**Kick-off: battery-electric unmanned helicopter, 25 kg class**

Our catalogue customers are survey firms, inspection crews and university field groups. They want to lift heavier instruments than their small multicopters can, from a roadside and with a crew of two. We plan 100 aircraft a year.

**Flight**
- Payload up to 10 kg. With 5.4 kg on board, take-off mass stays below 25 kg, so the aircraft with batteries may weigh 19.5 kg.
- 70 minutes of cruise without payload, at an average of 1.8 kW.
- Main rotor at 950 rpm, for which our flight controller's settings exist.
- The crew must be able to cut the motor while the flight controls stay powered.

**Interfaces**
- Our standard battery: 12 cells, 44.4 V, 27 Ah, 312 x 88 x 118 mm, 5.45 kg. How many is up to you.
- Payloads clamp to a MIL-STD-1913 rail and hang up to 110 mm below its face. The aircraft must stand on level ground with them fitted.
- Payload supply: 28 V, 120 W.

**Transport and handling**
- Stowed, with batteries in, it fits a case of 1.9 x 0.4 x 0.7 m inside.
- One person stows it or makes it ready without tools.

**Duty**
- Outdoor work, dust and light rain.
- A 3 g landing at full load leaves it fit to fly.
- Customers replace wearing parts themselves with hand tools.

**Money**
- Build cost of EUR 20,000 without the payload.
- No more than EUR 10,000 for tooling over the whole product. At this volume we won't recover more.

Materials, processes and suppliers are open. Tell me early if a target can't be met; I'd rather renegotiate than be surprised at the first weighing.

## Design

**What the rotor asks for**

I start with energy. At 1.8 kW one battery of 1.2 kWh lasts 40 minutes and two last 80, so I need two. They weigh 10.9 kg, more than half of the 19.5 kg allowed. A third would leave about 3 kg for the aircraft.

Fully loaded, the aircraft weighs 29.5 kg, or 289 N. A rotor of 1,143 mm radius sweeps 4.1 m², and ideal hover power is 289^1.5 / √(2 x 1.225 x 4.1) = 1.55 kW. At 0.9 m radius it would be 1.97 kW. A larger rotor would save more, but it pushes the tail back and lengthens the stowed aircraft. If the real rotor is 60% efficient, it takes 2.6 kW, or 26 N m at 950 rpm. I design for 30 N m continuous and 40 peak.

A motor that gives 30 N m directly at 950 rpm would be big and heavy. A small outrunner needs a reduction of about 9.5. In one belt stage, an 18-tooth pulley would ask for a 273 mm partner. I use two stages: an HTD belt, 18 to 56 teeth, then helical gears, 16 to 49. Together they give 9.53, so the motor turns at 9,050 rpm. At 270 rpm/V it reaches 10,500 unloaded on a battery that is down to 39 V.

The rotor takes 3.0 kW at 30 N m and the tail about 0.27. Over 92% for the gears, that is 3.5 kW from a motor rated at 4.4. At the peak it is 4.8 against 6.

The large pulley is 88 mm across and sets the frame: two side plates 96 mm apart. The main gear, 103.5 mm over its tips, stands 1.8 mm out through windows in the plates. It is acetal on a hardened steel pinion. 30 N m on a 49.8 mm pitch radius is 603 N, about 20 MPa at the tooth roots over 36 mm of face. Whether warm acetal lasts at that is to be worked out.

Two sprag clutches sit inside the large pulley, downstream of the motor. If the motor stops, the main rotor runs on and still drives the tail. At the peak the countershaft needs about 14 N m; each clutch carries 9.3, so one wouldn't do.

The mast is a hardened 15 x 2 tube. The hubs of gear and rotor are slit and clamped on it, each by an M5 fitted bolt through the tube. If the clamp held nothing, 40 N m would put 40,000 / 15 / 19.6 = 136 MPa of shear on the bolt.

**Getting it into the case**

The tail disc must not overlap the main disc in plan, or a tilted rotor could strike it. With a tail rotor of 210 mm radius the tail axis goes 1,368 mm behind the mast, which leaves 15 mm between the circles. Peak torque then asks 40 / 1.368 = 29 N of tail thrust.

That boom is too long for the case. A boom that comes off would break the drive and the wiring each time. I let it telescope: a 45 mm tube slides 450 mm into a 50 mm one. An index plunger locates it and a hand knob clamps out the play. A tail belt would lose its tension as the boom slides, so bevel gears drive a 10 mm square shaft that slides in a nylon sleeve. The tail servo rides on the sliding tube, and only its lead has to cross the joint, in a loop outside.

The three main blades fold about their root bolts against friction washers. Skids would be too wide for the case, so there are two front legs that fold aft, locked by plungers, and a fixed fin under the boom as the third foot. In a 3 g landing I give each leg 330 N and the fin 240. At the knuckle the 18 x 1.5 leg tube sees 60 N m, which is 200 MPa in 7075.

**Blades and frame without moulds**

The tooling limit decides the blades. Moulded carbon would be lighter, but each mould pair would eat into EUR 10,000. I rout the blades from laminated spruce, which needs only a holding frame. Each pulls up to 2,650 N. Bolted aluminium doublers spread that over about 2,440 mm² of glue, or 1.1 MPa. A tungsten rod in the outer nose brings the centre of mass forward against flutter.

The same limit gives the frame: 2 mm aluminium sheet, laser-cut, with the battery and controller trays bent on a brake. Bearing blocks are milled from plate, with inside corners that a cutter can reach, and located in the side plates by dowels or shoulder screws, so that the shafts line up. Solid shafts are turned, and ground where they need it. The fin's fairing, nose cap and feet are printed in nylon powder, where shape matters more than strength.

The batteries hang one on each side, centred 4 mm ahead of the mast, so the balance barely depends on them. Outriggers, bolted through the plates to a cross beam and a cross brace, carry their trays.

**Control, wiring and service**

Three servos tilt and lift the swashplate. At stall each gives 2.4 N m on a 20 mm horn, or 120 N. The motor, servos, bearings, belt, bevel gears, plungers, autopilot sensors and radio are bought.

Each battery has its own connector and its own terminals on the power board. I estimate 135 A at the peak, against a 160 A controller. The arming plug sits between board and controller; the servos are fed ahead of it. The autopilot lies in a gasketed box with sealed plugs. The radial ball bearings have rubber seals; the thrust bearings in the blade grips have none and would lie open to the rain through the forks, so a rubber cap closes each.

Assembly starts with the lower block, countershaft, gears and mast. The side plates close round them and the motor, then come the avionics, boom and tail, carrier with legs, battery trays, swashplate, head and blades. For a new belt, the mast is drawn and the middle block unscrewed and lifted off the countershaft. The side plates stay together.

**Against the memo**

None of the changes asked for below is in the model that follows; all of them hold up its release.

- **19.5 kg with batteries: missed.** My estimate is 22.4 kg: 10.9 of batteries and 11.5 for the rest. This is the price of aluminium and wood.
- **5.4 kg of payload below 25 kg: missed.** At 22.4 kg, 2.6 kg is left, before contactor, board cover and thicker boom tube take their share. Can you accept both misses? I see no cheap way to take 2.9 kg out.
- **10 kg payload: to be tested.** The loads above are for 29.5 kg, and my estimate makes it 32.4. Hover then takes all of the 30 N m, so rotor, drive and frame must be calculated again. Tail thrust is also close: I expect the blades to stall at about 37 N, where the peak asks 29; wider blades must follow if gusts ask for more. And a 10 kg payload at the rail's middle, 105 mm ahead of the mast, moves the centre of mass about 32 mm forward; the swashplate's reach must be checked for that.
- **70 minutes: to be tested.** 1.8 kW for 70 minutes uses 2.1 of 2.4 kWh, but the extra mass may raise the 1.8. Cruise power at 22.4 kg has to be estimated; above 2.06 kW the target is missed.
- **950 rpm: not shown under load.** On low batteries 14% of the unloaded motor speed is in hand. At 135 A that allows 40 milliohms in windings, controller and leads; if the motor's data show more, its pulley needs more teeth.
- **Motor cut with live controls: met** by the throttle signal. **Missed for safe arming:** the arming plug can be pulled only once the rotor above it stands still, and whoever fits it has a hand under the blades. A contactor with precharge, switched by radio apart from the throttle, must let the crew arm and cut from outside the disc, and stay closed in flight if the radio link drops. Its type, place and wiring are to be worked out.
- **Payload rail: met.** Its face is 125 mm above the ground, which leaves 15 under a payload of 110. The parked payload leads hang lower beside it.
- **28 V, 120 W: met** by a 150 W converter.
- **Case: met.** 1.68 x 0.30 x 0.63 m against 1.9 x 0.4 x 0.7, with the whip antenna pointing down and forward, the main blades at zero pitch and one of them aft, and the tail blades level.
- **Stowing without tools: met**, by plungers, one knob and friction joints. **By one person: missed.** The legs fold only while the nose, about 16 kg, is held up or propped. One person can't hold it and swing both legs too: a stand must carry it, and stowing must then be tested.
- **Dust and rain: missed.** The power board isn't in a sealed box. It needs a sealed cover, its cooling to be worked out, and the aircraft then needs a test in dust and rain.
- **3 g landing: to be tested.** At 32.4 kg the load is 6% above my figure. The leg tube then sees about 215 MPa, where 7075-T6 yields near 500; knuckle, fin and boom still need their sums.
- **Wearing parts: met for the belt**, though it means taking off the head, **and for the feet and the fin's shoe**. One screw holds each foot and one bolt the shoe; glue would leave the customer nothing to undo. **Open for the rest:** bearings and main gear, which comes out only with a side plate off, need a trial with hand tools. The nylon sleeve is glued into its tube and needs a fixing that undoes.
- **Build cost and tooling: not costed.** Routed wood, cut sheet and printed nylon serve the tooling limit; bought drive parts serve the build cost. Both totals must be drawn up from quotes before release.

One more risk is vibration. The rotor turns at 15.8 Hz. I estimate the boom's lowest mode at 17.5 Hz with 10 kg hung low, and the batteries' rocking at 19. A whirl test must confirm the blades. The boom clears the rotor by 11%, not the usual 20%: its outer tube needs a thicker wall, to be worked out with its mass. Its mode and the batteries' rocking must be measured with the aircraft and its payload hung from the head, since legs and fin prop it on the ground; a ground run with payload comes after.

design.py (build123d, millimetres) builds the pieces and their assembly, and ends with product, the parts list, where each made piece names the folder of its shop programs. Its other words: bodies: what moves as one, the first standing still; joins: how the copies of a body hold; joints: a tree, each at 0 in the pose drawn; stops: copies that meet at the end of a range; loops: pins that close a linkage; couples: gears, screws, belts and cables; cables: drawn only; order: each copy with the way it comes from, and how far; show: about six seconds of the product at work; carries: the load of its use; yearly: how many are made in a year; spec: the ratings, loads, sizes and flows of such a product; drives: what moves each axis; tools: tool points with their payload; balances: it walks, flies, swims or balances. Part 1 of 5:

FILE: design.py
"""Electric unmanned helicopter of the 25 kg class. x forward, y to the left, z up; the mast stands at x = y = 0."""
import math
from collections import namedtuple

from build123d import *


# ---------------------------------------------------------------- main sizes
ROTOR_R, HUB_Z, BLADES = 1143, 600, 3
TAIL_R, TAIL_X, TAIL_HUB_Y, BOOM_Z = 210, -1368, -110, 390
HALF_W, SHEET = 48, 2                       # half the room between the side plates; all frame sheet
MAST_D, MAST_BORE, MAST_FOOT, MAST_TOP = 15, 11, 320, 612
HOVER_PITCH, TAIL_PITCH, ROTOR_RPM = 6, 8, 950
UP, DOWN, FORE, AFT, LEFT, RIGHT = (0, 0, 1), (0, 0, -1), (1, 0, 0), (-1, 0, 0), (0, 1, 0), (0, -1, 0)
SIDES = (-1, 1)                             # right, left
PITCH = {2.5: 0.45, 3: 0.5, 4: 0.7, 5: 0.8, 6: 1, 10: 1.5, 12: 1.5}
CLEAR = {3: 3.4, 4: 4.5, 5: 5.5, 6: 6.6}
BEARINGS = {"685": (5, 11, 5), "686": (6, 13, 5), "688": (8, 16, 5), "6800": (10, 19, 5), "6803": (17, 26, 5),
            "6806": (30, 42, 7), "6900": (10, 22, 6), "6902": (15, 28, 7)}

# transmission: belt 18:56, helical gears 16:49, bevels 30:20, mitres 20:20; bevels and mitres run in closed cases with grease
MODULE, HELIX, PINION_TEETH, GEAR_TEETH, BACKLASH = 2, 10, 16, 49, 0.15
GEAR_Z, GEAR_FACE, PINION_FACE, COUNTER_X, COUNTER_Z = 331, 36, 38, -66, 323
BELT_PITCH, BELT_W, BELT_Z, PULLEY_TEETH, MOTOR_TEETH, MOTOR_X = 5, 25, 407.5, 56, 18, 114
WHEEL_TEETH, BEVEL_TEETH = 30, 20
BLOCK_T, LOWER_Z, DECK_Z, TOP_Z, DOWEL = 10, 319, 435, 504, (4, 8)
GEAR_BOLT_Z, HUB_BOLT_Z = 375, 578
PULLEY_R, MOTOR_PULLEY_R = (teeth * BELT_PITCH / math.tau - 0.57 for teeth in (PULLEY_TEETH, MOTOR_TEETH))  # HTD 5M tips
AZIMUTH = 18 * 360 / GEAR_TEETH - 90        # of the first blade, from the nose
TAIL_AZIMUTH = 99

# head and swashplate
HUB_R, HUB_ARM, NECK_D, NECK_Z, SPINDLE_FOOT, FLAP_R, CONE = 33, 24, 28, -33, 11, 18, 1
GRIP_R, GRIP_D, FORK_D, FORK_R, BLADE_BOLT_R, GRIP_END, ROOT_T = 36, 27, 30, 75, 109, 120, 15
DOUBLER_T, GLUE, DRAG_T = 1.5, 0.1, 0.4     # on each face of a blade's root: doubler, its glue line, drag washer
ARM_BALL = (16, -35, 0)                     # in the blade's frame
SWASH_Z, LOWER_BALL_R, LOWER_BALL_Z, UPPER_BALL_R, UPPER_BALL_Z = 544, 45, -5, 29, 6
SERVO_ANGLES, LINK_ANGLES, DRIVER_ANGLE = (-60, 60, 180), (-60, 60, 180), 35
SERVO_Z, SERVO_X, HORN, TAIL_HORN, SERVO_FRAME_T = 462, 2.5, 20, 17, 8
BALL_HALF, ROD_END, EYE_LINK, LUG_R, DRIVER_ARM, DRIVER_POST = 4, 15, 25, 18.5, 20, 6
GUIDE_X = -56

# boom and tail
OUTER_D, INNER_D, BOOM_ROOT, OUTER_END, PISTON_X, BOOM_STROKE = 50, 45, -116, -712, -600, 450
OUTER_WALL, INNER_WALL = 1, 0.8             # the outer boom's wall keeps the boom's first bending mode above the rotor's speed
SADDLE_XS, BAND_XS, COLLAR_X, LOCK_X, GNSS_X = (-122, -156), (-292, -394), -696, -723, -765
KEY, SQUARE, SQUARE_HOLE, SQUARE_END = (1, 5), 10, 10.15, -665
CASE_R, CASE_FRONT, CASE_RIGHT, CASE_LEFT, CASE_BOSS = 21, 36, -17, 15, 19
TAIL_GRIP_R, TAIL_GRIP_D, TAIL_FORK_D, TAIL_FORK_R, TAIL_BOLT_R, TAIL_GRIP_END, TAIL_ROOT_T = 9, 16, 21, 35, 48, 55, 8.5
TAIL_BALL = (17, -11.5, 0)                  # in the tail blade's frame
RING_Y, CRANK_X, CRANK_IN, CRANK_Z, CRANK_T, TAIL_SERVO_Y = -68, 20, 21, -20.5, 4, -35

# legs
LEG_PIVOT, LEG_LEAN, LEG_SWEEP, LEG_LENGTH, LEG_D, LEG_WALL = (188, 84, 184), 35, 21, 325, 18, 1.5
KNUCKLE_T, KNUCKLE_END, SOCKET, CHEEKS, LOCK_R, STOP_R, PLUNGER_STROKE = 14, 110, 40, (7, 9), 18, 16, 6.5
LEG_FOLD = 90 + LEG_SWEEP

# body
BATTERY, BATTERY_X, BATTERY_Y, STRAP_XS = (312, 88, 118), 4, 99.5, (-24, 67)
TRAY_Z, TRAY_T, TRAY_R = 258, 2, 3          # battery trays: underside, sheet, bend radius
OUTRIGGER_XS, OUTRIGGER_ZS, CROSS_T, BRACE_Z = (-88, 88), (225, 239), 6, 312   # from the pack's middle; their screws
BAR, BAR_HOLE_Y, LAP_XS, LAP_Z = 8, 30, (-124, 270), 246
SLOPE, SLOPE_X, SLOPE_Z, SLOPE_BAR, BEND_R = 40, 250, 437, 60, 2
DECK_BARS, POWER_BARS, RADIO_BARS, FLOOR_BARS = (180, 335, 436), (163, 275), (325, 385), (-45, 120, 255)
FORE_DECK_Z, POWER_Z, RADIO_Z, FLOOR_Z, BOARD_T, SPACER = 257, 351, 330, 134, 1.6, 6
BOX, BOX_X, BOX_WALL, BOX_BOSS, ISOLATOR = (96, 66, 30), 255, 3, 9, 10
POWER_X, POWER_BOARD, PILOT_BOARD = 225, (-76, 58, -42, 42), (-35, 35, -26, 26)   # edges of the boards
RAIL_X, RAIL_SLOTS, RAIL_PITCH, RAIL_SLOT, RAIL_DEPTH, RAIL_H = -50, 30, 10.01, 5.23, 3, 9.4   # MIL-STD-1913
SOCKET_AT, ARMING_AT, SOCKET_EARS = (304, 284), (226, 0), 19
ANTENNA_AT, LIDAR_AT, CONVERTER_X, CLIP_H = (358, 0), (400, -26), 39, 4


# ---------------------------------------------------------------- drawing aids
Drilling = namedtuple("Drilling", "at along d depth how blind")


def sin(degrees):
    return math.sin(math.radians(degrees))


def cos(degrees):
    return math.cos(math.radians(degrees))


def polar(r, degrees, z=0):
    return r * cos(degrees), r * sin(degrees), z


def drilled(points, along, d, depth, blind=False):
    return [Drilling(Vector(p), Vector(along), d, depth, "drill", blind) for p in points]


def tapped(points, along, d, depth, blind=True):
    return [Drilling(Vector(p), Vector(along), d, depth, "tap", blind) for p in points]


def reamed(points, along, d, depth, blind=False):
    return [Drilling(Vector(p), Vector(along), d, depth, "ream", blind) for p in points]


def countersunk(points, along, d, depth):
    return [Drilling(Vector(p), Vector(along), d, depth, "sink", False) for p in points]


def seat(bearing):
    """The bore for a bearing's outer ring, and the ring's width. N7; H7 for the countershaft, whose upper block lifts off."""
    _, d, width = BEARINGS[bearing]
    return d + (0.01 if bearing == "6900" else -0.02 if d > 20 else -0.01), width


def seat_step(bearing, z, end=None):
    d, width = seat(bearing)
    return d, z, end or z + width


def side_taps(xs, z=BLOCK_T / 2, d=4, depth=11):
    """Holes for the screws through both side plates."""
    return [h for side in SIDES for h in tapped([(x, side * HALF_W, z) for x in xs], (0, -side, 0), d, depth)]


def side_pins(xs, z=BLOCK_T / 2, blind=False, d=DOWEL[0] - 0.02, depth=7):
    """Holes for the pressed dowels, or the fitted screws, that locate a piece in both side plates."""
    return [h for side in SIDES for h in reamed([(x, side * HALF_W, z) for x in xs], (0, -side, 0), d, depth, blind)]


def drill(holes):
    """Cuts holes in the part under way. A blind hole ends in the drill's point."""
    for h in holes:
        outline = [(0, 0), (h.d / 2, 0), (h.d / 2, h.depth), (0, h.depth)]
        if h.blind and h.how == "tap":
            core, deep = (h.d - PITCH[h.d]) / 2, h.depth + 3 * PITCH[h.d]
            outline[3:] = [(core, h.depth), (core, deep), (0, deep + 0.6 * core)]
        elif h.blind and h.how == "ream":
            core = (h.d - 0.2) / 2
            outline[2:] = [(h.d / 2, h.depth + 0.5), (core, h.depth + 0.5), (core, h.depth + 1.2), (0, h.depth + 1.2 + 0.6 * core)]
        elif h.blind:
            outline[3] = (0, h.depth + 0.3 * h.d)
        elif h.how == "sink":
            outline[1:2] = [(h.d, 0), (h.d / 2, h.d / 2)]
        revolve(Plane(h.at, z_dir=h.along).location * half_section(outline), Axis(h.at, h.along), mode=Mode.SUBTRACT)


def bearing_seat(bore, shoulder):
    """Cuts a seat with its lead-in, and the smaller hole that goes on behind its shoulder."""
    r, inner, through = bore.d / 2, round(bore.d) / 2 - shoulder, bore.depth + 10
    section = half_section([(0, 0), (r + 0.3, 0), (r, 0.3), (r, bore.depth), (inner, bore.depth), (inner, through), (0, through)])
    revolve(aim(bore.at, bore.along) * section, Axis(bore.at, bore.along), mode=Mode.SUBTRACT)


def outline(points, radius=0, plane=Plane.XY):
    """A polygon, all its corners rounded."""
    if sum(a[0] * b[1] - a[1] * b[0] for a, b in zip(points, [*points[1:], points[0]])) < 0:
        points = points[::-1]
    with BuildSketch(plane) as sketch:
        Polygon(*points, align=None)
        if radius:
            fillet(sketch.vertices(), radius)
    return sketch.sketch


def window(x0, x1, y0, y1):
    return [(x0, y0), (x1, y0), (x1, y1), (x0, y1)]


def mirrored(half):
    """An outline from its half on the +y side."""
    return [*half, *((x, -y) for x, y in half[::-1])]


def both_sides(shape):
    return [shape, [(x, -y) for x, y in shape]]


def level(z):
    return Plane.XY.offset(z)


def half_section(points):
    return outline(points, plane=Plane.XZ)


def turned(outside, inside=(), edge=0.3):
    """The (r, z) outline of a turned piece from its steps (d, from, to), with all outer edges broken."""
    inside = inside or [(0, outside[0][1], outside[-1][2])]
    points = [(d / 2, z) for d, *ends in outside for z in ends] + [(d / 2, z) for d, *ends in inside[::-1] for z in ends[::-1]]
    broken = []
    for a, b, c in zip([points[-1], *points], points, [*points[1:], points[0]]):
        if b[0] and (b[0] - a[0]) * (c[1] - b[1]) - (b[1] - a[1]) * (c[0] - b[0]) > 0:
            size = round(min(edge, 0.35 * math.dist(a, b), 0.35 * math.dist(b, c)), 2)
            broken += [tuple(v + (w - v) * size / math.dist(b, p) for v, w in zip(b, p)) for p in (a, c)]
        else:
            broken.append(b)
    return broken


def aim(at, z, x=None):
    return Plane(at, x_dir=x, z_dir=z).location


def spot(place, point=(0, 0, 0)):
    return (place * Pos(*point)).position


def way(place, direction=UP):
    return spot(place, direction) - place.position


def screws(holes, grip, *places):
    """The places of screws that go into these holes through grip millimetres of something else."""
    return [place * aim(h.at - h.along * grip, -h.along) for place in places or [Location()] for h in holes]


def nuts(screw_places, grip):
    return [place * Pos(0, 0, -grip) * Rot(180, 0, 0) for place in screw_places]


def aerofoil(plane, lead, chord, thickness, blunt=0.0, edge=0.8):
    """A symmetric NACA four-digit section with its nose at -lead on the plane's x; blunt = 1 makes it an oval."""
    def half(u):
        naca = 5 * (0.2969 * math.sqrt(u) - 0.126 * u - 0.3516 * u ** 2 + 0.2843 * u ** 3 - 0.1036 * u ** 4)
        return thickness * ((1 - blunt) * naca + blunt * math.sqrt(u * (1 - 0.96 * u) * 0.96)) + (1 - blunt) * edge * u / 2
    stations = [1 - cos(7.5 * k) for k in range(13)]
    points = [(u * chord - lead, half(u)) for u in stations[::-1]] + [(u * chord - lead, -half(u)) for u in stations[1:]]
    points = [plane.from_local_coords(p) for p in points]
    skin = Edge.make_spline(points, parameters=list(range(len(points))))
    return Face(Wire([skin.trim(0, 0.5), skin.trim(0.5, 1), Edge.make_line(points[-1], points[0])]))


def flank(module, teeth, pressure, backlash, addendum, dedendum):
    """Five points (radius, half the tooth's angle in degrees) up an involute flank."""
    pitch = module * teeth / 2
    base = pitch * cos(pressure)
    involute = lambda r: math.tan(a := math.acos(min(base / r, 1))) - a
    half = (math.pi * module / 2 - backlash) / (2 * pitch) + involute(pitch)
    low = max(base, pitch - dedendum)
    radii = [low + (pitch + addendum - low) * (k / 4) ** 1.5 for k in range(5)]
    return [(r, math.degrees(half - involute(r))) for r in radii], pitch - dedendum


def pitch_r(teeth):
    return MODULE * teeth / 2 / cos(HELIX)


def tip_d(teeth):
    return 2 * (pitch_r(teeth) + MODULE)


def helical_teeth(teeth, z, face, hand):
    """A toothed cylinder with a tooth on +x at half its height; hand 1 is right-handed."""
    pressure = math.degrees(math.atan(math.tan(math.radians(20)) / cos(HELIX)))
    points, root = flank(MODULE / cos(HELIX), teeth, pressure, BACKLASH, MODULE, 1.25 * MODULE)
    twist = hand * math.degrees(face * math.tan(math.radians(HELIX)) / pitch_r(teeth))
    edges, foot = [], points[0][1]
    for k in range(teeth):
        mid, step = k * 360 / teeth - twist / 2, 360 / teeth
        rise, fall = ([Vector(polar(r, mid + side * a, z)) for r, a in points] for side in SIDES)
        edges += [Edge.make_spline(rise), Edge.make_line(rise[-1], fall[-1]), Edge.make_spline(fall[::-1])]
        gap = [fall[0], Vector(polar(points[0][0], mid + step - foot, z))]
        if root < points[0][0] - 0.01:
            gap[1:1] = [Vector(polar(root, mid + foot, z)), Vector(polar(root, mid + step - foot, z))]
        edges += [Edge.make_line(a, b) for a, b in zip(gap, gap[1:])]
    return Solid.extrude_linear_with_rotation(Face(Wire(edges)), (0, 0, z), (0, 0, face), twist)


def tube(d, wall, length):
    with BuildPart() as piece:
        with BuildSketch():
            Circle(d / 2)
            Circle(d / 2 - wall, mode=Mode.SUBTRACT)
        extrude(amount=length)
    return piece.part


def lathe_piece(profile, holes=()):
    with BuildPart() as piece:
        revolve(half_section(profile), Axis.Z)
        drill(holes)
    return piece.part


def flat_piece(points, radius, thickness, holes=(), windows=(), window_radius=4):
    """A plate with round holes (x, y, d) and windows."""
    with BuildPart() as piece:
        extrude(outline(points, radius), thickness)
        for shape in windows:
            extrude(outline(shape, window_radius), thickness, mode=Mode.SUBTRACT)
        with BuildSketch():
            for x, y, d in holes:
                with Locations((x, y)):
                    Circle(d / 2)
        extrude(amount=thickness, mode=Mode.SUBTRACT)
    return piece.part


def clearance(points, size):
    return [(p[0], p[1], CLEAR[size]) for p in points]


def grid(xs, ys, *z):
    return [(x, y, *z) for x in xs for y in ys]


# ---------------------------------------------------------------- frame
LOWER_XS, MIDDLE_XS, TOP_XS, MOTOR_XS = (-76, -30, 14), (-84, -34), (-16, 9), (MOTOR_X - 24, MOTOR_X + 24)
LOWER_PIN_XS, TOP_PIN_XS = (-62, 0), (-3.5,)   # dowels
WING_XS, WING_PIN_XS = (-35, -13), (-44, -4)   # of the bevel case, from the countershaft
SADDLE_SCREW_Z, SADDLE_PIN_Z, SADDLE_H, SADDLE_T, SADDLE_GAP = 14, 5.5, 31, 10, 0.5
SLOPE_PLACE = Pos(SLOPE_X + BEND_R * sin(SLOPE), 0, SLOPE_Z - BEND_R * (1 - cos(SLOPE))) * Rot(0, SLOPE, 0)
TOP_BAR_X = 198
LAP_BARS = [Pos(x, 0, LAP_Z) for x in LAP_XS]
BRACE_X, BEAM_X = (BATTERY_X + x for x in OUTRIGGER_XS)
OUTRIGGER_SCREWS, BRACE_SCREWS = grid((BRACE_X, BEAM_X), OUTRIGGER_ZS), [(BRACE_X, BRACE_Z)]
FORE_BARS = [*(Pos(x, 0, FORE_DECK_Z + SHEET + BAR / 2) for x in DECK_BARS), *(Pos(x, 0, POWER_Z - SPACER - BAR / 2) for x in POWER_BARS),
             *(Pos(x, 0, RADIO_Z + BAR / 2) for x in RADIO_BARS), Pos(TOP_BAR_X, 0, SLOPE_Z - BAR / 2), SLOPE_PLACE * Pos(SLOPE_BAR, 0, -BAR / 2)]
CLEVIS_SCREWS = grid((-25, 25), (-20, 42))  # x and z from the leg's pivot
LEG_BARS = [Pos(LEG_PIVOT[0] + x, 0, LEG_PIVOT[2] + z) for x, z in CLEVIS_SCREWS]
LOW_BARS = [Pos(x, 0, FLOOR_Z + SHEET + BAR / 2) for x in FLOOR_BARS]
BLOCK_SCREWS, BLOCK_PINS = ([(x, z + BLOCK_T / 2) for xs, z in zip(rows, (LOWER_Z, TOP_Z)) for x in xs] + [(COUNTER_X + x, BOOM_Z) for x in rows[2]]
                            for rows in ((LOWER_XS, TOP_XS, WING_XS), (LOWER_PIN_XS, TOP_PIN_XS, WING_PIN_XS)))
DOWEL_POINTS = BLOCK_PINS + grid(SADDLE_XS, [BOOM_Z - SADDLE_PIN_Z])
# The middle block has fitted screws in place of dowels. For a new belt they come out, the mast is drawn, and the block lifts off the countershaft with its servo
FITTED_SCREWS, SHOULDER = grid(MIDDLE_XS, [DECK_Z + BLOCK_T / 2]), (5, 4)
# Of two dowels or fitted screws in one block, the one at the countershaft has a reamed hole; the other stands in a slot and only keeps the block level
DOWEL_SLOTS = [max(pair, key=lambda p: abs(p[0] - COUNTER_X)) for pair in (BLOCK_PINS[:2], BLOCK_PINS[-2:])]
DOWEL_HOLES = reamed([(x, z, SHEET) for x, z in DOWEL_POINTS if (x, z) not in DOWEL_SLOTS], DOWN, DOWEL[0] + 0.02, SHEET) + reamed([(*FITTED_SCREWS[0], SHEET)], DOWN, SHOULDER[0] + 0.02, SHEET)
MOTOR_SCREWS = [(x, DECK_Z + BLOCK_T / 2) for x in MOTOR_XS]
SADDLE_SCREWS = grid(SADDLE_XS, (BOOM_Z - SADDLE_SCREW_Z, BOOM_Z + SADDLE_SCREW_Z))
NOSE_SCREWS, FRAME_EAR_XS = [(408, 326), (443, 292)], (-20, 40)
SIDE_OUTLINE = [(-165, 262), (-165, 418), (-150, 436), (-96, 436), (-92, 446), (-76, 446), (-72, 478), (-20, 518), (32, 518), (44, 470), (58, 446), (160, 446),
                (180, 439), (SLOPE_X, 439), (306, 392), (306, 356), (316, 344), (402, 344), (452, 298), (452, 254), (312, 254), (294, 236),
                *((x + u, z) for x in (BEAM_X, BRACE_X) for u, z in ((11, 236), (5, 219), (-4, 219), (-11, 236))), (-142, 236)]
SERVO_LEAD_AT, GROMMET_D = (162, 413), 16
MOTOR_LEAD_WINDOW, BATTERY_LEAD_WINDOW = window(228, 292, 358, 378), window(338, 372, 274, 302)
SIDE_WINDOWS = [window(-30, 24, 330, 384),                                                  # main gear and its cross bolt
                [(-6, 453), (31, 446), (34, 468), (25, 497), (12, 497), (10, 472), (-6, 472)],  # servo horn
                [(-62, 452), (-28, 452), (-28, 496), (-62, 472)],
                window(-150, -92, 264, 362), window(-76, 24, 264, 313), window(-82, -40, 336, 374),  # behind the batteries
                [(34, 264), (160, 264), (160, 324), (152, 334), (152, 362), (34, 362)],     # the avionics box comes out through it
                window(-66, 18, 243, 255), window(176, 258, 242, 252),                      # behind the carrier
                window(118, 205, 370, 382), MOTOR_LEAD_WINDOW, BATTERY_LEAD_WINDOW, [(398, 274), (432, 274), (424, 298), (408, 298)]]


def side_view(places):
    return [(p.position.X, p.position.Z) for p in places]


def make_side_plate():
    small = [(SERVO_X, SERVO_Z - x) for x in FRAME_EAR_XS] + [(SOCKET_AT[0], SOCKET_AT[1] + s * SOCKET_EARS) for s in SIDES] + NOSE_SCREWS + OUTRIGGER_SCREWS + BRACE_SCREWS
    holes = clearance(BLOCK_SCREWS + side_view(LAP_BARS + FORE_BARS), 4) + clearance(SADDLE_SCREWS, 5) + clearance(small, 3) + [(*SERVO_LEAD_AT, GROMMET_D)]
    with BuildPart() as plate:
        add(flat_piece(SIDE_OUTLINE, 4, SHEET, holes, SIDE_WINDOWS))
        with BuildSketch():                 # the motor slides to tension the belt
            with Locations(*MOTOR_SCREWS):
                SlotCenterToCenter(5, CLEAR[4])
            with Locations(*DOWEL_SLOTS):
                SlotCenterToCenter(1, DOWEL[0] + 0.1)
            with Locations(FITTED_SCREWS[1]):
                SlotCenterToCenter(1, SHOULDER[0] + 0.1)
        extrude(amount=SHEET, mode=Mode.SUBTRACT)
        drill(DOWEL_HOLES)
    return plate.part


CARRIER_OUTLINE = [(-143, 255), (-143, 237), (-96, 237), (-54, 156), (-54, 146), (-67, 136), (-67, 128), (273, 128), (273, 205), (284, 237), (284, 255)]
CARRIER_WINDOWS = [[(-76, 229), (-58, 229), (-38, 188), (-55, 188)], [(-26, 230), (22, 230), (22, 198), (-8, 198)], window(36, 100, 150, 200), window(230, 262, 158, 204),
                   window(-30, 24, 150, 186), window(36, 82, 210, 232), window(112, 148, 154, 230), window(175, 201, 150, 232)]


def make_carrier_plate():
    holes = clearance(side_view(LAP_BARS + LEG_BARS + LOW_BARS), 4) + clearance(OUTRIGGER_SCREWS, 3) + [(256, 223, 14)]
    return flat_piece(CARRIER_OUTLINE, 3, SHEET, holes, CARRIER_WINDOWS)


def bar_holes(half):
    ends = [h for side in SIDES for h in tapped([(0, side * half, 0)], (0, -side, 0), 4, 11)]
    return ends + tapped(grid([0], (-BAR_HOLE_Y, BAR_HOLE_Y), BAR / 2), DOWN, 3, BAR, blind=False)


def make_frame_bar(half=HALF_W):
    with BuildPart() as bar:
        Box(BAR, 2 * half, BAR)
        drill(bar_holes(half))
    return bar.part


def make_carrier_bar():
    return make_frame_bar(HALF_W + SHEET)


FORE_DECK = window(170, 446, -46, 46)
BOX_POSTS = grid((-BOX[0] / 2 + 5, BOX[0] / 2 - 5), (-BOX[1] / 2 + 5, BOX[1] / 2 - 5))
PAYLOAD_LEAD_AT, LIDAR_HOLES = (420, 30), grid((-19, 19), [0])


def make_fore_deck():
    """The lidar looks down through it, ahead of any payload"""
    u, v = LIDAR_AT
    holes = clearance(grid(DECK_BARS, (-BAR_HOLE_Y, BAR_HOLE_Y)) + [(BOX_X + x, y) for x, y in BOX_POSTS] + [(u + x, v + y) for x, y in LIDAR_HOLES], 3)
    windows = [window(220, 290, -40, 40), window(188, 212, -20, 20), window(298, 327, -20, 20), window(372, 406, -8, 38), window(u - 14, u + 14, v - 7, v + 7),
               window(343, 366, 12, 38), window(343, 366, -38, -12)]
    return flat_piece(FORE_DECK, 4, SHEET, holes + [(*ANTENNA_AT, 6.4), (*PAYLOAD_LEAD_AT, GROMMET_D)], windows)


RAIL_SCREW_XS = [RAIL_X + RAIL_PITCH * k + RAIL_PITCH / 2 for k in (2, 15, 22, 28)]
CONVERTER_HOLES = grid((-50, 50), (-25, 25))
PAYLOAD_LEAD_WINDOW = window(192, 247, -42, -10)   # both of the payload's leads hang through it; its edge trim clears the rail


def make_carrier_floor():
    points = grid(FLOOR_BARS, (-BAR_HOLE_Y, BAR_HOLE_Y)) + grid(RAIL_SCREW_XS, [0])
    points += [(CONVERTER_X + x, y) for x, y in CONVERTER_HOLES]
    windows = [shape for x0, x1 in ((-38, -18), (-4, 82), (129, 186)) for shape in both_sides(window(x0, x1, 9, 42))] + both_sides(PAYLOAD_LEAD_WINDOW)
    return flat_piece(window(-56, 268, -48, 48), 4, SHEET, clearance(points, 3), windows)


RAIL_LENGTH, RAIL_POCKET = RAIL_PITCH * (RAIL_SLOTS + 1), 5
RAIL_SECTION = [(side * y, z) for side in (1, -1) for y, z in [(7.8, 0), (7.8, -3.6), (10.6, -6.4), (10.6, -6.9), (8.1, -RAIL_H)][::side]]
RAIL_HOLES = tapped(grid([x - RAIL_X for x in RAIL_SCREW_XS], [0], 0), DOWN, 3, RAIL_H, blind=False)


def make_payload_rail():
    """MIL-STD-1913 rail."""
    with BuildPart() as rail:
        extrude(outline(RAIL_SECTION, plane=Plane.YZ), RAIL_LENGTH)
        with Locations((RAIL_LENGTH / 2, 0, -RAIL_H)), GridLocations(RAIL_PITCH, 0, RAIL_SLOTS, 1):
            Box(RAIL_SLOT, 30, 2 * RAIL_DEPTH, mode=Mode.SUBTRACT)
        for near, far in zip(RAIL_HOLES, RAIL_HOLES[1:]):   # pockets for lightness
            extrude(outline(window(near.at.X + 5, far.at.X - 5, -5.3, 5.3), 5.2), -RAIL_POCKET, mode=Mode.SUBTRACT)
        drill(RAIL_HOLES)
    return rail.part


# Cross beam, cross brace and outriggers are drawn flat: x upward, y as in the aircraft. Bolted together through the plates, they carry both packs as two through beams.
CROSS_LOW, CROSS_HIGH, CROSS_R = OUTRIGGER_ZS[0] - 4, OUTRIGGER_ZS[1] + 4, 3.2
BEAM_TAPS, BRACE_TAPS = (side_taps(zs, CROSS_T / 2, 3, 7.5) for zs in (OUTRIGGER_ZS, (*OUTRIGGER_ZS, BRACE_Z)))
BRACE_ARM = [(CROSS_HIGH, 7), (BRACE_Z - 6, 43), (BRACE_Z - 6, HALF_W), (BRACE_Z + 4, HALF_W), (BRACE_Z + 4, 36), (BRACE_Z - 8, 36), (CROSS_HIGH - 1, 0)]
OUTRIGGER_Y, OUTRIGGER_FOOT, TRAY_SCREW_YS = HALF_W + 2 * SHEET, 10, (-35, 31)
OUTRIGGER = [(CROSS_LOW, 0), (TRAY_Z, 0), (TRAY_Z, BATTERY_Y + 41 - OUTRIGGER_Y), (TRAY_Z - 6, BATTERY_Y + 41 - OUTRIGGER_Y), (CROSS_HIGH + 2.5, OUTRIGGER_FOOT), (CROSS_LOW, OUTRIGGER_FOOT)]
OUTRIGGER_CLEAR = drilled(grid(OUTRIGGER_ZS, [OUTRIGGER_FOOT], CROSS_T / 2), RIGHT, CLEAR[3], OUTRIGGER_FOOT)
OUTRIGGER_TAPS = [h for y, depth in zip(TRAY_SCREW_YS, (6.5, 12)) for h in tapped([(TRAY_Z, BATTERY_Y - y - OUTRIGGER_Y, CROSS_T / 2)], AFT, 3, depth, blind=False)]


def cross_member(half, holes):
    with BuildPart() as member:
        with BuildSketch() as plan:
            add(outline([(CROSS_LOW, -HALF_W), (CROSS_LOW, HALF_W), (CROSS_HIGH, HALF_W), *half, *((x, -y) for x, y in half[-2::-1]), (CROSS_HIGH, -HALF_W)]))
            if half:
                fillet(plan.vertices().filter_by(lambda v: abs(v.Y) < 44 and v.X < BRACE_Z), CROSS_R)
            add(outline(window(CROSS_LOW + 5, CROSS_HIGH - 5, 12 - HALF_W, HALF_W - 12), CROSS_R), mode=Mode.SUBTRACT)
        extrude(amount=CROSS_T)
        drill(holes)
    return member.part


def make_cross_beam():
    """It stays low, so that the avionics box passes over it."""
    return cross_member([], BEAM_TAPS)


def make_cross_brace():
    """Its two struts reach up to the lower block, and keep the side plates from swaying."""
    return cross_member(BRACE_ARM, BRACE_TAPS)


def make_outrigger():
    with BuildPart() as outrigger:
        with BuildSketch() as plan:
            add(outline(OUTRIGGER))
            fillet(plan.vertices().filter_by(lambda v: math.dist((v.X, v.Y), OUTRIGGER[4]) < 0.01), CROSS_R)
        extrude(amount=CROSS_T)
        drill(OUTRIGGER_CLEAR + OUTRIGGER_TAPS)
    return outrigger.part


TRAY_HALF, TRAY_SIDE, TRAY_END = BATTERY[0] / 2 - 2.5, BATTERY[1] / 2 - 2.5, (36, 21)
TRAY_HOLES = countersunk(grid(OUTRIGGER_XS, TRAY_SCREW_YS, TRAY_T), DOWN, CLEAR[3], TRAY_T)
TRAY_WINDOWS, TRAY_WINDOW_R = [window(x0, x1, -31, 27) for x0, x1 in ((-139, -96), (-80, -5), (5, 80), (96, 139))], 6
TRAY_EAR = [(118, TRAY_T + TRAY_R), (TRAY_HALF, TRAY_T + TRAY_R), (TRAY_HALF, 9), (188, 9), (188, 15), (160, 52), (150, 52), (118, 16)]


def bend(plane, length):
    """A quarter bend in sheet about the plane's z; it fills the plane's first quadrant."""
    with BuildPart() as piece:
        with BuildSketch(plane):
            Circle(TRAY_R + TRAY_T)
            Circle(TRAY_R, mode=Mode.SUBTRACT)
            Rectangle(12, 12, align=(Align.MIN, Align.MIN), mode=Mode.INTERSECT)
        extrude(amount=length / 2, both=True)
    return piece.part


def make_battery_tray():
    """The frame lies toward +y. Two end stops and two outer ears turn up."""
    outer = TRAY_R + TRAY_T
    with BuildPart() as tray:
        extrude(outline(window(-TRAY_HALF, TRAY_HALF, -TRAY_SIDE, TRAY_SIDE)), TRAY_T)
        for shape in TRAY_WINDOWS:
            extrude(outline(shape, TRAY_WINDOW_R), TRAY_T, mode=Mode.SUBTRACT)
        drill(TRAY_HOLES)
        for end in SIDES:
            add(bend(Plane((end * TRAY_HALF, 0, outer), x_dir=(end, 0, 0), z_dir=(0, end, 0)), TRAY_END[0]))
            extrude(outline(window(-TRAY_END[0] / 2, TRAY_END[0] / 2, outer, TRAY_END[1]), plane=Plane.YZ.offset(end * (TRAY_HALF + outer - TRAY_T / 2))), TRAY_T / 2, both=True)
            add(bend(Plane((end * (TRAY_EAR[0][0] + TRAY_HALF) / 2, -TRAY_SIDE, outer), x_dir=RIGHT, z_dir=FORE), TRAY_HALF - TRAY_EAR[0][0]))
            extrude(outline([(end * x, z) for x, z in TRAY_EAR], plane=Plane.XZ.offset(TRAY_SIDE + TRAY_R)), TRAY_T)
    return tray.part


ESC_TRAY = (-58, 116, 45)                   # flat end, length of the slope, half width
ESC, ESC_AT, ESC_HOLES = (100, 48, 28), 60, grid((-40, 40), (-16, 16))
DECK_POINTS = grid([TOP_BAR_X - SLOPE_X], (-BAR_HOLE_Y, BAR_HOLE_Y)) + [(ARMING_AT[0] - SLOPE_X + s * SOCKET_EARS, ARMING_AT[1]) for s in SIDES]
SLOPE_POINTS = grid([SLOPE_BAR], (-BAR_HOLE_Y, BAR_HOLE_Y)) + [(ESC_AT + x, y) for x, y in ESC_HOLES]
SLOPE_OUTLINE, SLOPE_WINDOW = mirrored([(0, ESC_TRAY[2]), (70, ESC_TRAY[2]), (ESC_TRAY[1], 26)]), window(ESC_AT - 33, ESC_AT + 33, -22, 22)
TOP_WINDOWS = both_sides(window(-45, -12, 14, 38))


def make_controller_tray():
    back, _, half = ESC_TRAY
    slope = Plane(Pos(-SLOPE_X, 0, -SLOPE_Z) * SLOPE_PLACE)
    with BuildPart() as tray:
        extrude(outline(window(back, 0, -half, half)), SHEET)
        for shape in TOP_WINDOWS:
            extrude(outline(shape, TRAY_WINDOW_R), SHEET, mode=Mode.SUBTRACT)
        revolve(outline(window(-half, half, 0, SHEET), plane=Plane.YZ), Axis((0, 0, -BEND_R), LEFT), SLOPE)
        extrude(outline(SLOPE_OUTLINE, plane=slope), SHEET)
        extrude(outline(SLOPE_WINDOW, TRAY_WINDOW_R, slope), SHEET, mode=Mode.SUBTRACT)   # air for the controller's underside
        drill(drilled(DECK_POINTS, UP, CLEAR[3], SHEET))
        drill(drilled([slope.from_local_coords(p) for p in SLOPE_POINTS], slope.z_dir, CLEAR[3], SHEET))
    return tray.part


NOSE_SHELL = [(372, 344), (402, 344), (452, 298), (452, 260), (450.5, 260), (450.5, 297.3), (401.4, 342.5), (372, 342.5)]
NOSE_HALF = HALF_W - 0.1
NOSE_HOLES = [h for side in SIDES for h in drilled([(x, side * NOSE_HALF, z) for x, z in NOSE_SCREWS], (0, -side, 0), 2.3, 10, blind=True)]


def make_nose_cap():
    with BuildPart() as cap:
        extrude(outline(NOSE_SHELL, plane=Plane.XZ), NOSE_HALF, both=True)
        for side in SIDES:                  # screw ribs
            extrude(outline([(399, 343), (399, 325), (442, 285), (451, 285), (451, 297.5), (401.5, 343)], plane=Plane.XZ.offset(side * (NOSE_HALF - 6))), 6, both=True)
        with Locations(*grid([451], [0], 270), *grid([451], [0], 278)):   # cooling slots for the radio
            Box(6, 56, 3.5, mode=Mode.SUBTRACT)
        drill(NOSE_HOLES)
    return cap.part


# ---------------------------------------------------------------- transmission
def bearing_block(half_outline, windows, seats, holes, seat_side):
    """A block between the side plates. seats: (x, bearing), bored from above (1) or below (-1)."""
    with BuildPart() as block:
        extrude(outline(mirrored(half_outline), 3.5), BLOCK_T)
        for shape in windows:
            extrude(outline(shape, 3.5), BLOCK_T, mode=Mode.SUBTRACT)
        for bore in block_seats(seats, seat_side):
            bearing_seat(bore, 2)
        drill(holes)
    return block.part


def block_seats(seats, seat_side):
    return [h for x, bearing in seats for h in reamed([(x, 0, BLOCK_T * (seat_side > 0))], (0, 0, -seat_side), *seat(bearing))]


TOP_SEATS, MIDDLE_SEATS = [(0, "6902")], [(COUNTER_X, "6900")]
GEAR_SCREW_R, PICKUP_L = 18, 18
PICKUP_TAP = tapped([polar(GEAR_SCREW_R + 1, 135)], UP, 5, BLOCK_T, blind=False)   # the rotor's speed is read from the tips of the six gear screws
LOWER_SEATS, LOWER_HOLES = TOP_SEATS + MIDDLE_SEATS, side_taps(LOWER_XS) + side_pins(LOWER_PIN_XS) + PICKUP_TAP
SERVO_FOOT_Y, REAR_SERVO_X, FOOT_SINK, MOTOR_SINK = -14.5, -LOWER_BALL_R - HORN, 3.5, 4.5   # screw heads are sunk, clear of the pulleys
SERVO_FEET = grid([REAR_SERVO_X + x for x in FRAME_EAR_XS], [SERVO_FOOT_Y], 0)
MIDDLE_FITS, MIDDLE_TAPS = side_pins(MIDDLE_XS, blind=True, d=SHOULDER[0] + 0.02, depth=SHOULDER[1] - SHEET), side_taps(MIDDLE_XS)
MIDDLE_HOLES, MIDDLE_SINKS = MIDDLE_FITS + MIDDLE_TAPS + drilled(SERVO_FEET, UP, CLEAR[3], BLOCK_T), drilled(SERVO_FEET, UP, 6, FOOT_SINK)
GUIDE_TAPS = tapped(grid([GUIDE_X], (-10.3, 10.3), BLOCK_T / 2), FORE, 3, 7)
TOP_HOLES = side_taps(TOP_XS) + side_pins(TOP_PIN_XS) + GUIDE_TAPS
MOTOR_FACE = [polar(15, 45 + 90 * k) for k in range(4)]   # four M4 on a circle of 30
MOUNT_HOLES, MOUNT_SINKS = side_taps([x - MOTOR_X for x in MOTOR_XS]) + drilled(MOTOR_FACE, UP, CLEAR[4], BLOCK_T), drilled(MOTOR_FACE, UP, 7.5, MOTOR_SINK)


def make_lower_block():
    windows = [*both_sides(window(-72, -34, 15, 42)), *both_sides(window(-26, 10, 19, 42)), window(-51, -19, -10, 10)]
    return bearing_block([(18, HALF_W), (-81, HALF_W)], windows, LOWER_SEATS, LOWER_HOLES, 1)


def make_middle_block():
    windows = [window(-79, -39, 15, 44), window(-79, -39, -44, -20), window(-51, -27, -9, 10)]
    return bearing_block([(-19, 18), (-29, HALF_W), (-90, HALF_W)], windows, MIDDLE_SEATS, MIDDLE_HOLES + MIDDLE_SINKS, -1)


def make_top_block():
    windows = [*both_sides(window(-12, 5, 19, 42)), window(-53, -20, -7, 7)]
    return bearing_block([(19, 10), (15.5, 24), (15.5, HALF_W), (-21, HALF_W), (-21, 22), (-36, 14), (GUIDE_X, 14)], windows, TOP_SEATS, TOP_HOLES, -1)


def make_motor_mount():
    with BuildPart() as mount:
        add(bearing_block([(29, HALF_W), (-29, HALF_W)], both_sides(window(-20, 20, 18, 44)), [], MOUNT_HOLES + MOUNT_SINKS, 1))
        Cylinder(8, 3 * BLOCK_T, mode=Mode.SUBTRACT)
    return mount.part


MAST = turned([(MAST_D, 0, MAST_TOP - MAST_FOOT)], [(MAST_BORE, 0, MAST_TOP - MAST_FOOT)], 0.5)
# Each hub is slit, and a fitted bolt clamps it on the mast. The bolt's plain shank spans both shear planes: 136 MPa at 40 N m, even if the clamp held nothing
MAST_BOLT_FIT, HUB_SLIT = 5.03, 1
MAST_HOLES = reamed([(MAST_D / 2, 0, z - MAST_FOOT) for z in (GEAR_BOLT_Z, HUB_BOLT_Z)], AFT, MAST_BOLT_FIT, MAST_D)


def make_mast():
    return lathe_piece(MAST, MAST_HOLES)


def clamp_holes(x, half, z, slit=1.5):
    """A screw across a slit: clear on the right, tapped on the left."""
    return drilled([(x, -half, z)], LEFT, CLEAR[3], half - slit) + tapped([(x, half, z)], RIGHT, 3, half - slit, blind=False)


GEAR_HUB_Z, GEAR_HUB_L, GEAR_WEB, GEAR_HUB_FLAT, GEAR_HUB_FLAT_L, GEAR_HUB_SLIT = LOWER_Z + BLOCK_T, 53, (14, 22), 11, 13, 18
GEAR_SEAT = GEAR_Z + GEAR_WEB[0] - GEAR_HUB_Z
GEAR_HUB = turned([(18.5, 0, 1), (20, 1, GEAR_SEAT - 7), (45, GEAR_SEAT - 7, GEAR_SEAT), (24, GEAR_SEAT, GEAR_HUB_L)], [(MAST_D + 0.02, 0, GEAR_HUB_L)], 0.5)
GEAR_SCREWS = [polar(GEAR_SCREW_R, 30 + 60 * k) for k in range(6)]
GEAR_HUB_TAPS = tapped([(x, y, GEAR_SEAT) for x, y, _ in GEAR_SCREWS], DOWN, 4, 7, blind=False)
GEAR_HUB_CROSS = reamed([(GEAR_HUB_FLAT, 0, GEAR_BOLT_Z - GEAR_HUB_Z)], AFT, MAST_BOLT_FIT, 2 * GEAR_HUB_FLAT)
MAST_WASHER, MAST_SHIM, MAST_FLOAT = (5.3, 10, 1), (15.1, 21, 0.5), 0.05   # the shim is picked, in steps of 0.1, to leave the mast this float
MAST_SLEEVE_L = TOP_Z - GEAR_HUB_Z - GEAR_HUB_L - MAST_SHIM[2] - MAST_FLOAT
MAST_SLEEVE = turned([(18, 0, MAST_SLEEVE_L)], [(15.2, 0, MAST_SLEEVE_L)], 0.2)


def make_mast_sleeve():
    """It carries the lift from the cross-bolted gear hub to the top bearing's inner ring."""
    return lathe_piece(MAST_SLEEVE)


def gear_hub_body():
    with BuildPart() as hub:
        revolve(half_section(GEAR_HUB), Axis.Z)
        with Locations(*grid((-GEAR_HUB_FLAT - 5, GEAR_HUB_FLAT + 5), [0], GEAR_HUB_L)):   # flats for bolt and nut
            Box(10, 20, 2 * GEAR_HUB_FLAT_L, mode=Mode.SUBTRACT)
    return hub.part


def make_gear_hub():
    with BuildPart() as hub:
        add(gear_hub_body())
        with Locations((0, 0, GEAR_HUB_L)):
            Box(HUB_SLIT, 30, 2 * GEAR_HUB_SLIT, mode=Mode.SUBTRACT)
        drill(GEAR_HUB_TAPS + GEAR_HUB_CROSS)
    return hub.part


GEAR_RECESS_R, GEAR_BORE = 42, 24.05
GEAR_HOLES = drilled([(x, y, GEAR_WEB[1]) for x, y, _ in GEAR_SCREWS], DOWN, 6.1, 8) + drilled([polar(32, 60 * k, GEAR_WEB[1]) for k in range(6)], DOWN, 16, 8)


def make_main_gear():
    """At 30 N m its teeth carry 600 N, which is 20 MPa at their roots."""
    with BuildPart() as gear:
        add(helical_teeth(GEAR_TEETH, 0, GEAR_FACE, -1))
        for z, height in ((0, GEAR_WEB[0]), (GEAR_WEB[1], GEAR_FACE - GEAR_WEB[1])):
            with BuildSketch(level(z)):
                Circle(GEAR_RECESS_R)
            extrude(amount=height, mode=Mode.SUBTRACT)
        Cylinder(GEAR_BORE / 2, 3 * GEAR_FACE, mode=Mode.SUBTRACT)
        drill(GEAR_HOLES)
    return gear.part


WHEEL_BACK, WHEEL_TOE, WHEEL_BORE, WHEEL_HUB, WHEEL_KEY, KEYSEAT = 21, 7, 13, 22, (4, 10), 2.5   # key DIN 6885 A: width, length; depth of its seat
PINION_Z, JOURNAL_END = GEAR_Z - 1 - COUNTER_Z, DECK_Z - COUNTER_Z
WHEEL_SEAT = [BOOM_Z - z - COUNTER_Z for z in (WHEEL_BACK, WHEEL_TOE)]
KEY_PLACE = aim((WHEEL_BORE / 2 - KEYSEAT, 0, sum(WHEEL_SEAT) / 2), FORE, UP)
COUNTER_STEPS = [(10.01, 0, 6), (13, 6, PINION_Z), (tip_d(PINION_TEETH), PINION_Z, PINION_Z + PINION_FACE), (18, PINION_Z + PINION_FACE, WHEEL_SEAT[0]),
                 (WHEEL_BORE - 0.01, *WHEEL_SEAT), (12.02, WHEEL_SEAT[1], JOURNAL_END), (10.01, JOURNAL_END, JOURNAL_END + 6)]


def make_wheel_key():
    with BuildPart() as key:
        with BuildSketch():
            SlotOverall(*WHEEL_KEY[::-1])
        extrude(amount=WHEEL_KEY[0])
    return key.part


def make_countershaft():
    """The pinion is cut on the shaft. Two sprag clutches on its 12 mm journal let the rotors run on when the motor stops."""
    with BuildPart() as shaft:
        revolve(half_section(turned([(min(d, 20), a, b) for d, a, b in COUNTER_STEPS])), Axis.Z)
        add(helical_teeth(PINION_TEETH, PINION_Z, PINION_FACE, 1))
        add(KEY_PLACE * make_wheel_key(), mode=Mode.SUBTRACT)
    return shaft.part


# The bevel case has its origin at the gears' apex. It holds their grease, and its bores set their mesh
BEVEL_R, BEVEL_HALF, BEVEL_FOOT, BEVEL_REAR, WING_T, NOSE_D, NOSE_SCREW_XS = 20, 15, -20, -48, 8, 24, (-44, -37)
HUB_SEAL, SPACER_SEAL = (WHEEL_HUB, 35, 5), (15, 21, 3)
BEVEL_LOWER_BORES = [h for d, depth in (HUB_SEAL[1:], (33, 16), (17, BEVEL_HALF - BEVEL_FOOT)) for h in drilled([(0, 0, BEVEL_FOOT)], UP, d, depth)]
BEVEL_UPPER_BORE = drilled([(0, 0, BEVEL_HALF)], DOWN, *SPACER_SEAL[1:])
BEVEL_REAR_BORES = [h for d, depth in ((NOSE_D + 0.02, 21), (23, 36), (19, 41)) for h in drilled([(BEVEL_REAR, 0, 0)], FORE, d, depth)]
BEVEL_CLEAR = drilled(grid(NOSE_SCREW_XS, [0], -BEVEL_HALF), UP, CLEAR[3], 4)
BEVEL_HOLES = side_taps(WING_XS, 0) + side_pins(WING_PIN_XS, 0) + BEVEL_CLEAR


def bevel_case_body():
    near, far = WING_XS[1], WING_XS[0]
    wing = [(0, 12), (near + 4, 24), (near + 4, 42), (0, 42), (0, HALF_W), (BEVEL_REAR, HALF_W), (BEVEL_REAR, 42), (far - 4, 42), (far - 4, BEVEL_HALF), (BEVEL_REAR, BEVEL_HALF)]
    with BuildPart() as case:
        with BuildSketch(level(-WING_T / 2)) as wings:
            add(outline(mirrored(wing)))
            Circle(BEVEL_R)
            fillet(wings.vertices().filter_by(lambda v: BEVEL_REAR + 1 < v.X < -1 and 14 < abs(v.Y) < 43), 3.2)
            for shape in both_sides(window(far + 4, near - 4, BEVEL_R, 42)):
                add(outline(shape, 3.2), mode=Mode.SUBTRACT)
        extrude(amount=WING_T)
        for r, z, height in ((BEVEL_HALF, 0, BEVEL_HALF), (BEVEL_R, -BEVEL_HALF, BEVEL_HALF)):
            with BuildSketch(level(z)) as barrel:
                Circle(r)
                Rectangle(-BEVEL_REAR, 2 * BEVEL_HALF, align=(Align.MAX, Align.CENTER))
                if r > BEVEL_HALF:
                    fillet(barrel.vertices().filter_by(lambda v: -20 < v.X < 0), 6)
            extrude(amount=height)
        with BuildSketch(level(BEVEL_FOOT)):
            Circle(BEVEL_R)
        extrude(amount=-BEVEL_FOOT)
    return case.part


def make_bevel_case():
    with BuildPart() as case:
        add(bevel_case_body())
        drill(BEVEL_LOWER_BORES + BEVEL_UPPER_BORE + BEVEL_REAR_BORES + BEVEL_HOLES)
    return case.part


CLUTCH_Z, CLUTCH = BELT_Z - 1, (12, 32, 10)
SPACER_L = CLUTCH_Z - BOOM_Z + WHEEL_TOE
CLUTCH_SPACER = turned([(SPACER_SEAL[0], 0, SPACER_L)], [(12.05, 0, SPACER_L)], 0.4)


def make_clutch_spacer():
    return lathe_piece(CLUTCH_SPACER)


# ---------------------------------------------------------------- rotor head
BLADE_ANGLES, NECK_FLAT, DAMPER, DAMPER_R = (0, 120, 240), 12.5, (10, 18, 8), 26
LUG_W, LUG_T = 6, 5                         # the bush stands out of the lug on both sides, so that the fork rubs on plastic
DRIVER_Z = SWASH_Z + UPPER_BALL_Z + 24 - HUB_Z
HUB_BORE = reamed([(0, 0, HUB_ARM / 2)], DOWN, MAST_D + 0.02, HUB_ARM / 2 - NECK_Z)
# Each spindle rests at the cone, and flaps from there about a ground pin against its rubber damper
CONED = [Rot(0, 0, a) * Pos(FLAP_R, 0, 0) * Rot(0, -CONE, 0) * Pos(-FLAP_R, 0, 0) for a in BLADE_ANGLES]
DAMPER_END, FLAP_PIN_D, FLAP_BUSH = DAMPER_R + DAMPER[2], 6, (6.03, 8.03, 15)
SPINDLE_SEATS = [h for arm in CONED for h in drilled([spot(arm, (DAMPER_END, 0, 0))], way(arm, AFT), DAMPER[1], DAMPER_END - SPINDLE_FOOT + 1.5)]

FLAP_HOLES = [h for arm in CONED for h in reamed([spot(arm, (FLAP_R, -HUB_ARM / 2, 0))], way(arm, LEFT), FLAP_PIN_D + 0.02, HUB_ARM)]
HUB_CROSS, NECK_SLIT = reamed([(0, NECK_FLAT, HUB_BOLT_Z - HUB_Z)], RIGHT, MAST_BOLT_FIT, 2 * NECK_FLAT), 19
LUG_HOLE = reamed([spot(Rot(0, 0, DRIVER_ANGLE), (LUG_R, -LUG_T / 2, DRIVER_Z))], polar(1, DRIVER_ANGLE + 90), 4.5, LUG_T)


def rotor_hub_body():
    with BuildPart() as hub:
        with BuildSketch() as plan:
            Circle(16)
            with PolarLocations(HUB_R / 2, BLADES):
                Rectangle(HUB_R, HUB_ARM)
            fillet(plan.vertices().filter_by(lambda v: math.hypot(v.X, v.Y) < 20), 3.2)
        extrude(amount=HUB_ARM / 2, both=True)
        with BuildSketch(level(NECK_Z)) as neck:
            Circle(NECK_D / 2)
            Rectangle(2 * NECK_D, 2 * NECK_FLAT, mode=Mode.INTERSECT)
            with PolarLocations(LUG_R - 2, 1, DRIVER_ANGLE):   # lug for the swash driver
                Rectangle(12, LUG_T)
            fillet(neck.vertices().filter_by(lambda v: abs(v.Y * cos(DRIVER_ANGLE) - v.X * sin(DRIVER_ANGLE)) < 4 and math.hypot(v.X, v.Y) < 15), 3.2)
        extrude(amount=-NECK_Z - HUB_ARM / 2)
        drill(HUB_BORE)
        drill(SPINDLE_SEATS + FLAP_HOLES + HUB_CROSS + LUG_HOLE)
    return hub.part


def make_rotor_hub():
    with BuildPart() as hub:
        add(rotor_hub_body())
        with Locations((0, 0, NECK_Z)):
            Box(2 * NECK_D, HUB_SLIT, 2 * NECK_SLIT, mode=Mode.SUBTRACT)
    return hub.part


OUTER_BEARING_R, THRUST_R, SPINDLE_END = 62, 67.5, 73
SPINDLE = [(0, SPINDLE_FOOT), (6.5, SPINDLE_FOOT), (8, FLAP_R - 4), (8, FLAP_R + 4), (6.5, FLAP_R + 6), (6.5, DAMPER_R), (5.5, DAMPER_R), (5, DAMPER_R + 0.5),
           (5, SPINDLE_END - 0.5), (4.5, SPINDLE_END), (0, SPINDLE_END)]
SPINDLE_HOLES = tapped([(0, 0, SPINDLE_END)], DOWN, 6, 14) + reamed([(8, 0, FLAP_R)], AFT, 8, 16)
FLAP_PIN = turned([(FLAP_PIN_D, -HUB_ARM, 0), (9, 0, 2)], edge=0.4)
FLAP_PIN_TAP = tapped([(0, 0, -HUB_ARM)], UP, 3, 7)
STEP_WASHER = turned([(15, 0, 1.4), (12.6, 1.4, GRIP_R - DAMPER_END)], [(10.1, 0, GRIP_R - DAMPER_END)], 0.1)
GRIP = turned([(24, GRIP_R, GRIP_R + 2), (GRIP_D, GRIP_R + 2, FORK_R - 6), (FORK_D, FORK_R - 6, GRIP_END)],
              [seat_step("6800", GRIP_R), (16, GRIP_R + 5, OUTER_BEARING_R), seat_step("6800", OUTER_BEARING_R, GRIP_END)], 0.5)
# The fork is as wide as the bore, so that its tines clamp the root with their whole faces, and so deep that a blade folds 120 degrees
ROOT_STACK, TAIL_STACK = (wood + 2 * (GLUE + DOUBLER_T) for wood in (ROOT_T, TAIL_ROOT_T))
# The drag washers are picked, 0.1 to 0.6 thick, to fill the fork within 0.1, whatever wood, glue and sheet come to
FORK_GAP, TAIL_FORK_GAP = (stack + 2 * DRAG_T + 0.1 for stack in (ROOT_STACK, TAIL_STACK))
GRIP_FLAT, FORK_FLAT, ARM_FOOT, ARM_T, ARM_SCREW_RS = 12.5, 13.5, 4, 7, (46, 55)
ARM_FLAT_R, BALL_FLAT_R = 62, 24            # how far the flat for the pitch arm, or for the tail's ball, reaches
GRIP_BOLT = drilled([(0, FORK_FLAT, BLADE_BOLT_R)], RIGHT, 6.1, 2 * FORK_FLAT)
GRIP_TAPS = tapped(grid([-GRIP_FLAT], [0], ARM_SCREW_RS[0]) + grid([-GRIP_FLAT], [0], ARM_SCREW_RS[1]), FORE, 3, 5, blind=False)
ALONG_BLADE = aim((0, 0, 0), FORE, LEFT)    # lays a turned piece's z along the blade, its y upward


def make_spindle():
    return lathe_piece(SPINDLE, SPINDLE_HOLES)


def make_flap_pin():
    return lathe_piece(FLAP_PIN, FLAP_PIN_TAP)


def make_step_washer():
    return lathe_piece(STEP_WASHER)


def blade_grip(profile, flat, fork, fork_flat, gap, arm_flat, holes):
    """Turned, then forked, with flats for the blade bolt and for the pitch arm or ball."""
    with BuildPart() as grip:
        revolve(half_section(profile), Axis.Z)
        with Locations((0, 0, fork)):
            Box(40, gap, 50, align=(Align.CENTER, Align.CENTER, Align.MIN), mode=Mode.SUBTRACT)
            with GridLocations(0, 2 * fork_flat + 10, 1, 2):
                Box(40, 10, 50, align=(Align.CENTER, Align.CENTER, Align.MIN), mode=Mode.SUBTRACT)
        with Locations((-flat - 5, 0, 0)):
            Box(10, 40, 2 * arm_flat, mode=Mode.SUBTRACT)
        drill(holes)
    return grip.part


def make_blade_grip():
    return blade_grip(GRIP, GRIP_FLAT, FORK_R, FORK_FLAT, FORK_GAP, ARM_FLAT_R, GRIP_BOLT + GRIP_TAPS)


CAP_T = 1.5                                 # rubber sheet


def make_grip_cap():
    """Glued to the fork's floor, it closes the thrust bearing; its hole hugs the head of the spindle bolt. It stays so low that the blade still folds"""
    return flat_piece(window(-11.5, 11.5, -9.4, 9.4), 2, CAP_T, [(0, 0, 10)])


ARM_END = ARM_BALL[0] + BALL_HALF
ARM_OUTLINE = [(60, -GRIP_FLAT), (38, -GRIP_FLAT), (26, ARM_BALL[1] + ARM_T / 2), (ARM_END, ARM_BALL[1] + ARM_T / 2), (ARM_END, ARM_BALL[1] - ARM_T / 2),
               (30.5, ARM_BALL[1] - ARM_T / 2), (41, -GRIP_FLAT - ARM_FOOT - 2), (60, -GRIP_FLAT - ARM_FOOT - 2)]
ARM_HOLES = drilled(grid(ARM_SCREW_RS, [-GRIP_FLAT - ARM_FOOT - 2], 0), LEFT, CLEAR[3], ARM_FOOT + 2) + tapped([(ARM_END, ARM_BALL[1], 0)], FORE, 3, 5)


def make_pitch_arm():
    with BuildPart() as arm:
        with BuildSketch() as plan:
            add(outline(ARM_OUTLINE))
            fillet(plan.vertices().filter_by(lambda v: 25 < v.X < 32 or 40 < v.X < 42), 3.5)
        extrude(amount=ARM_T / 2, both=True)
        drill(ARM_HOLES)
    return arm.part
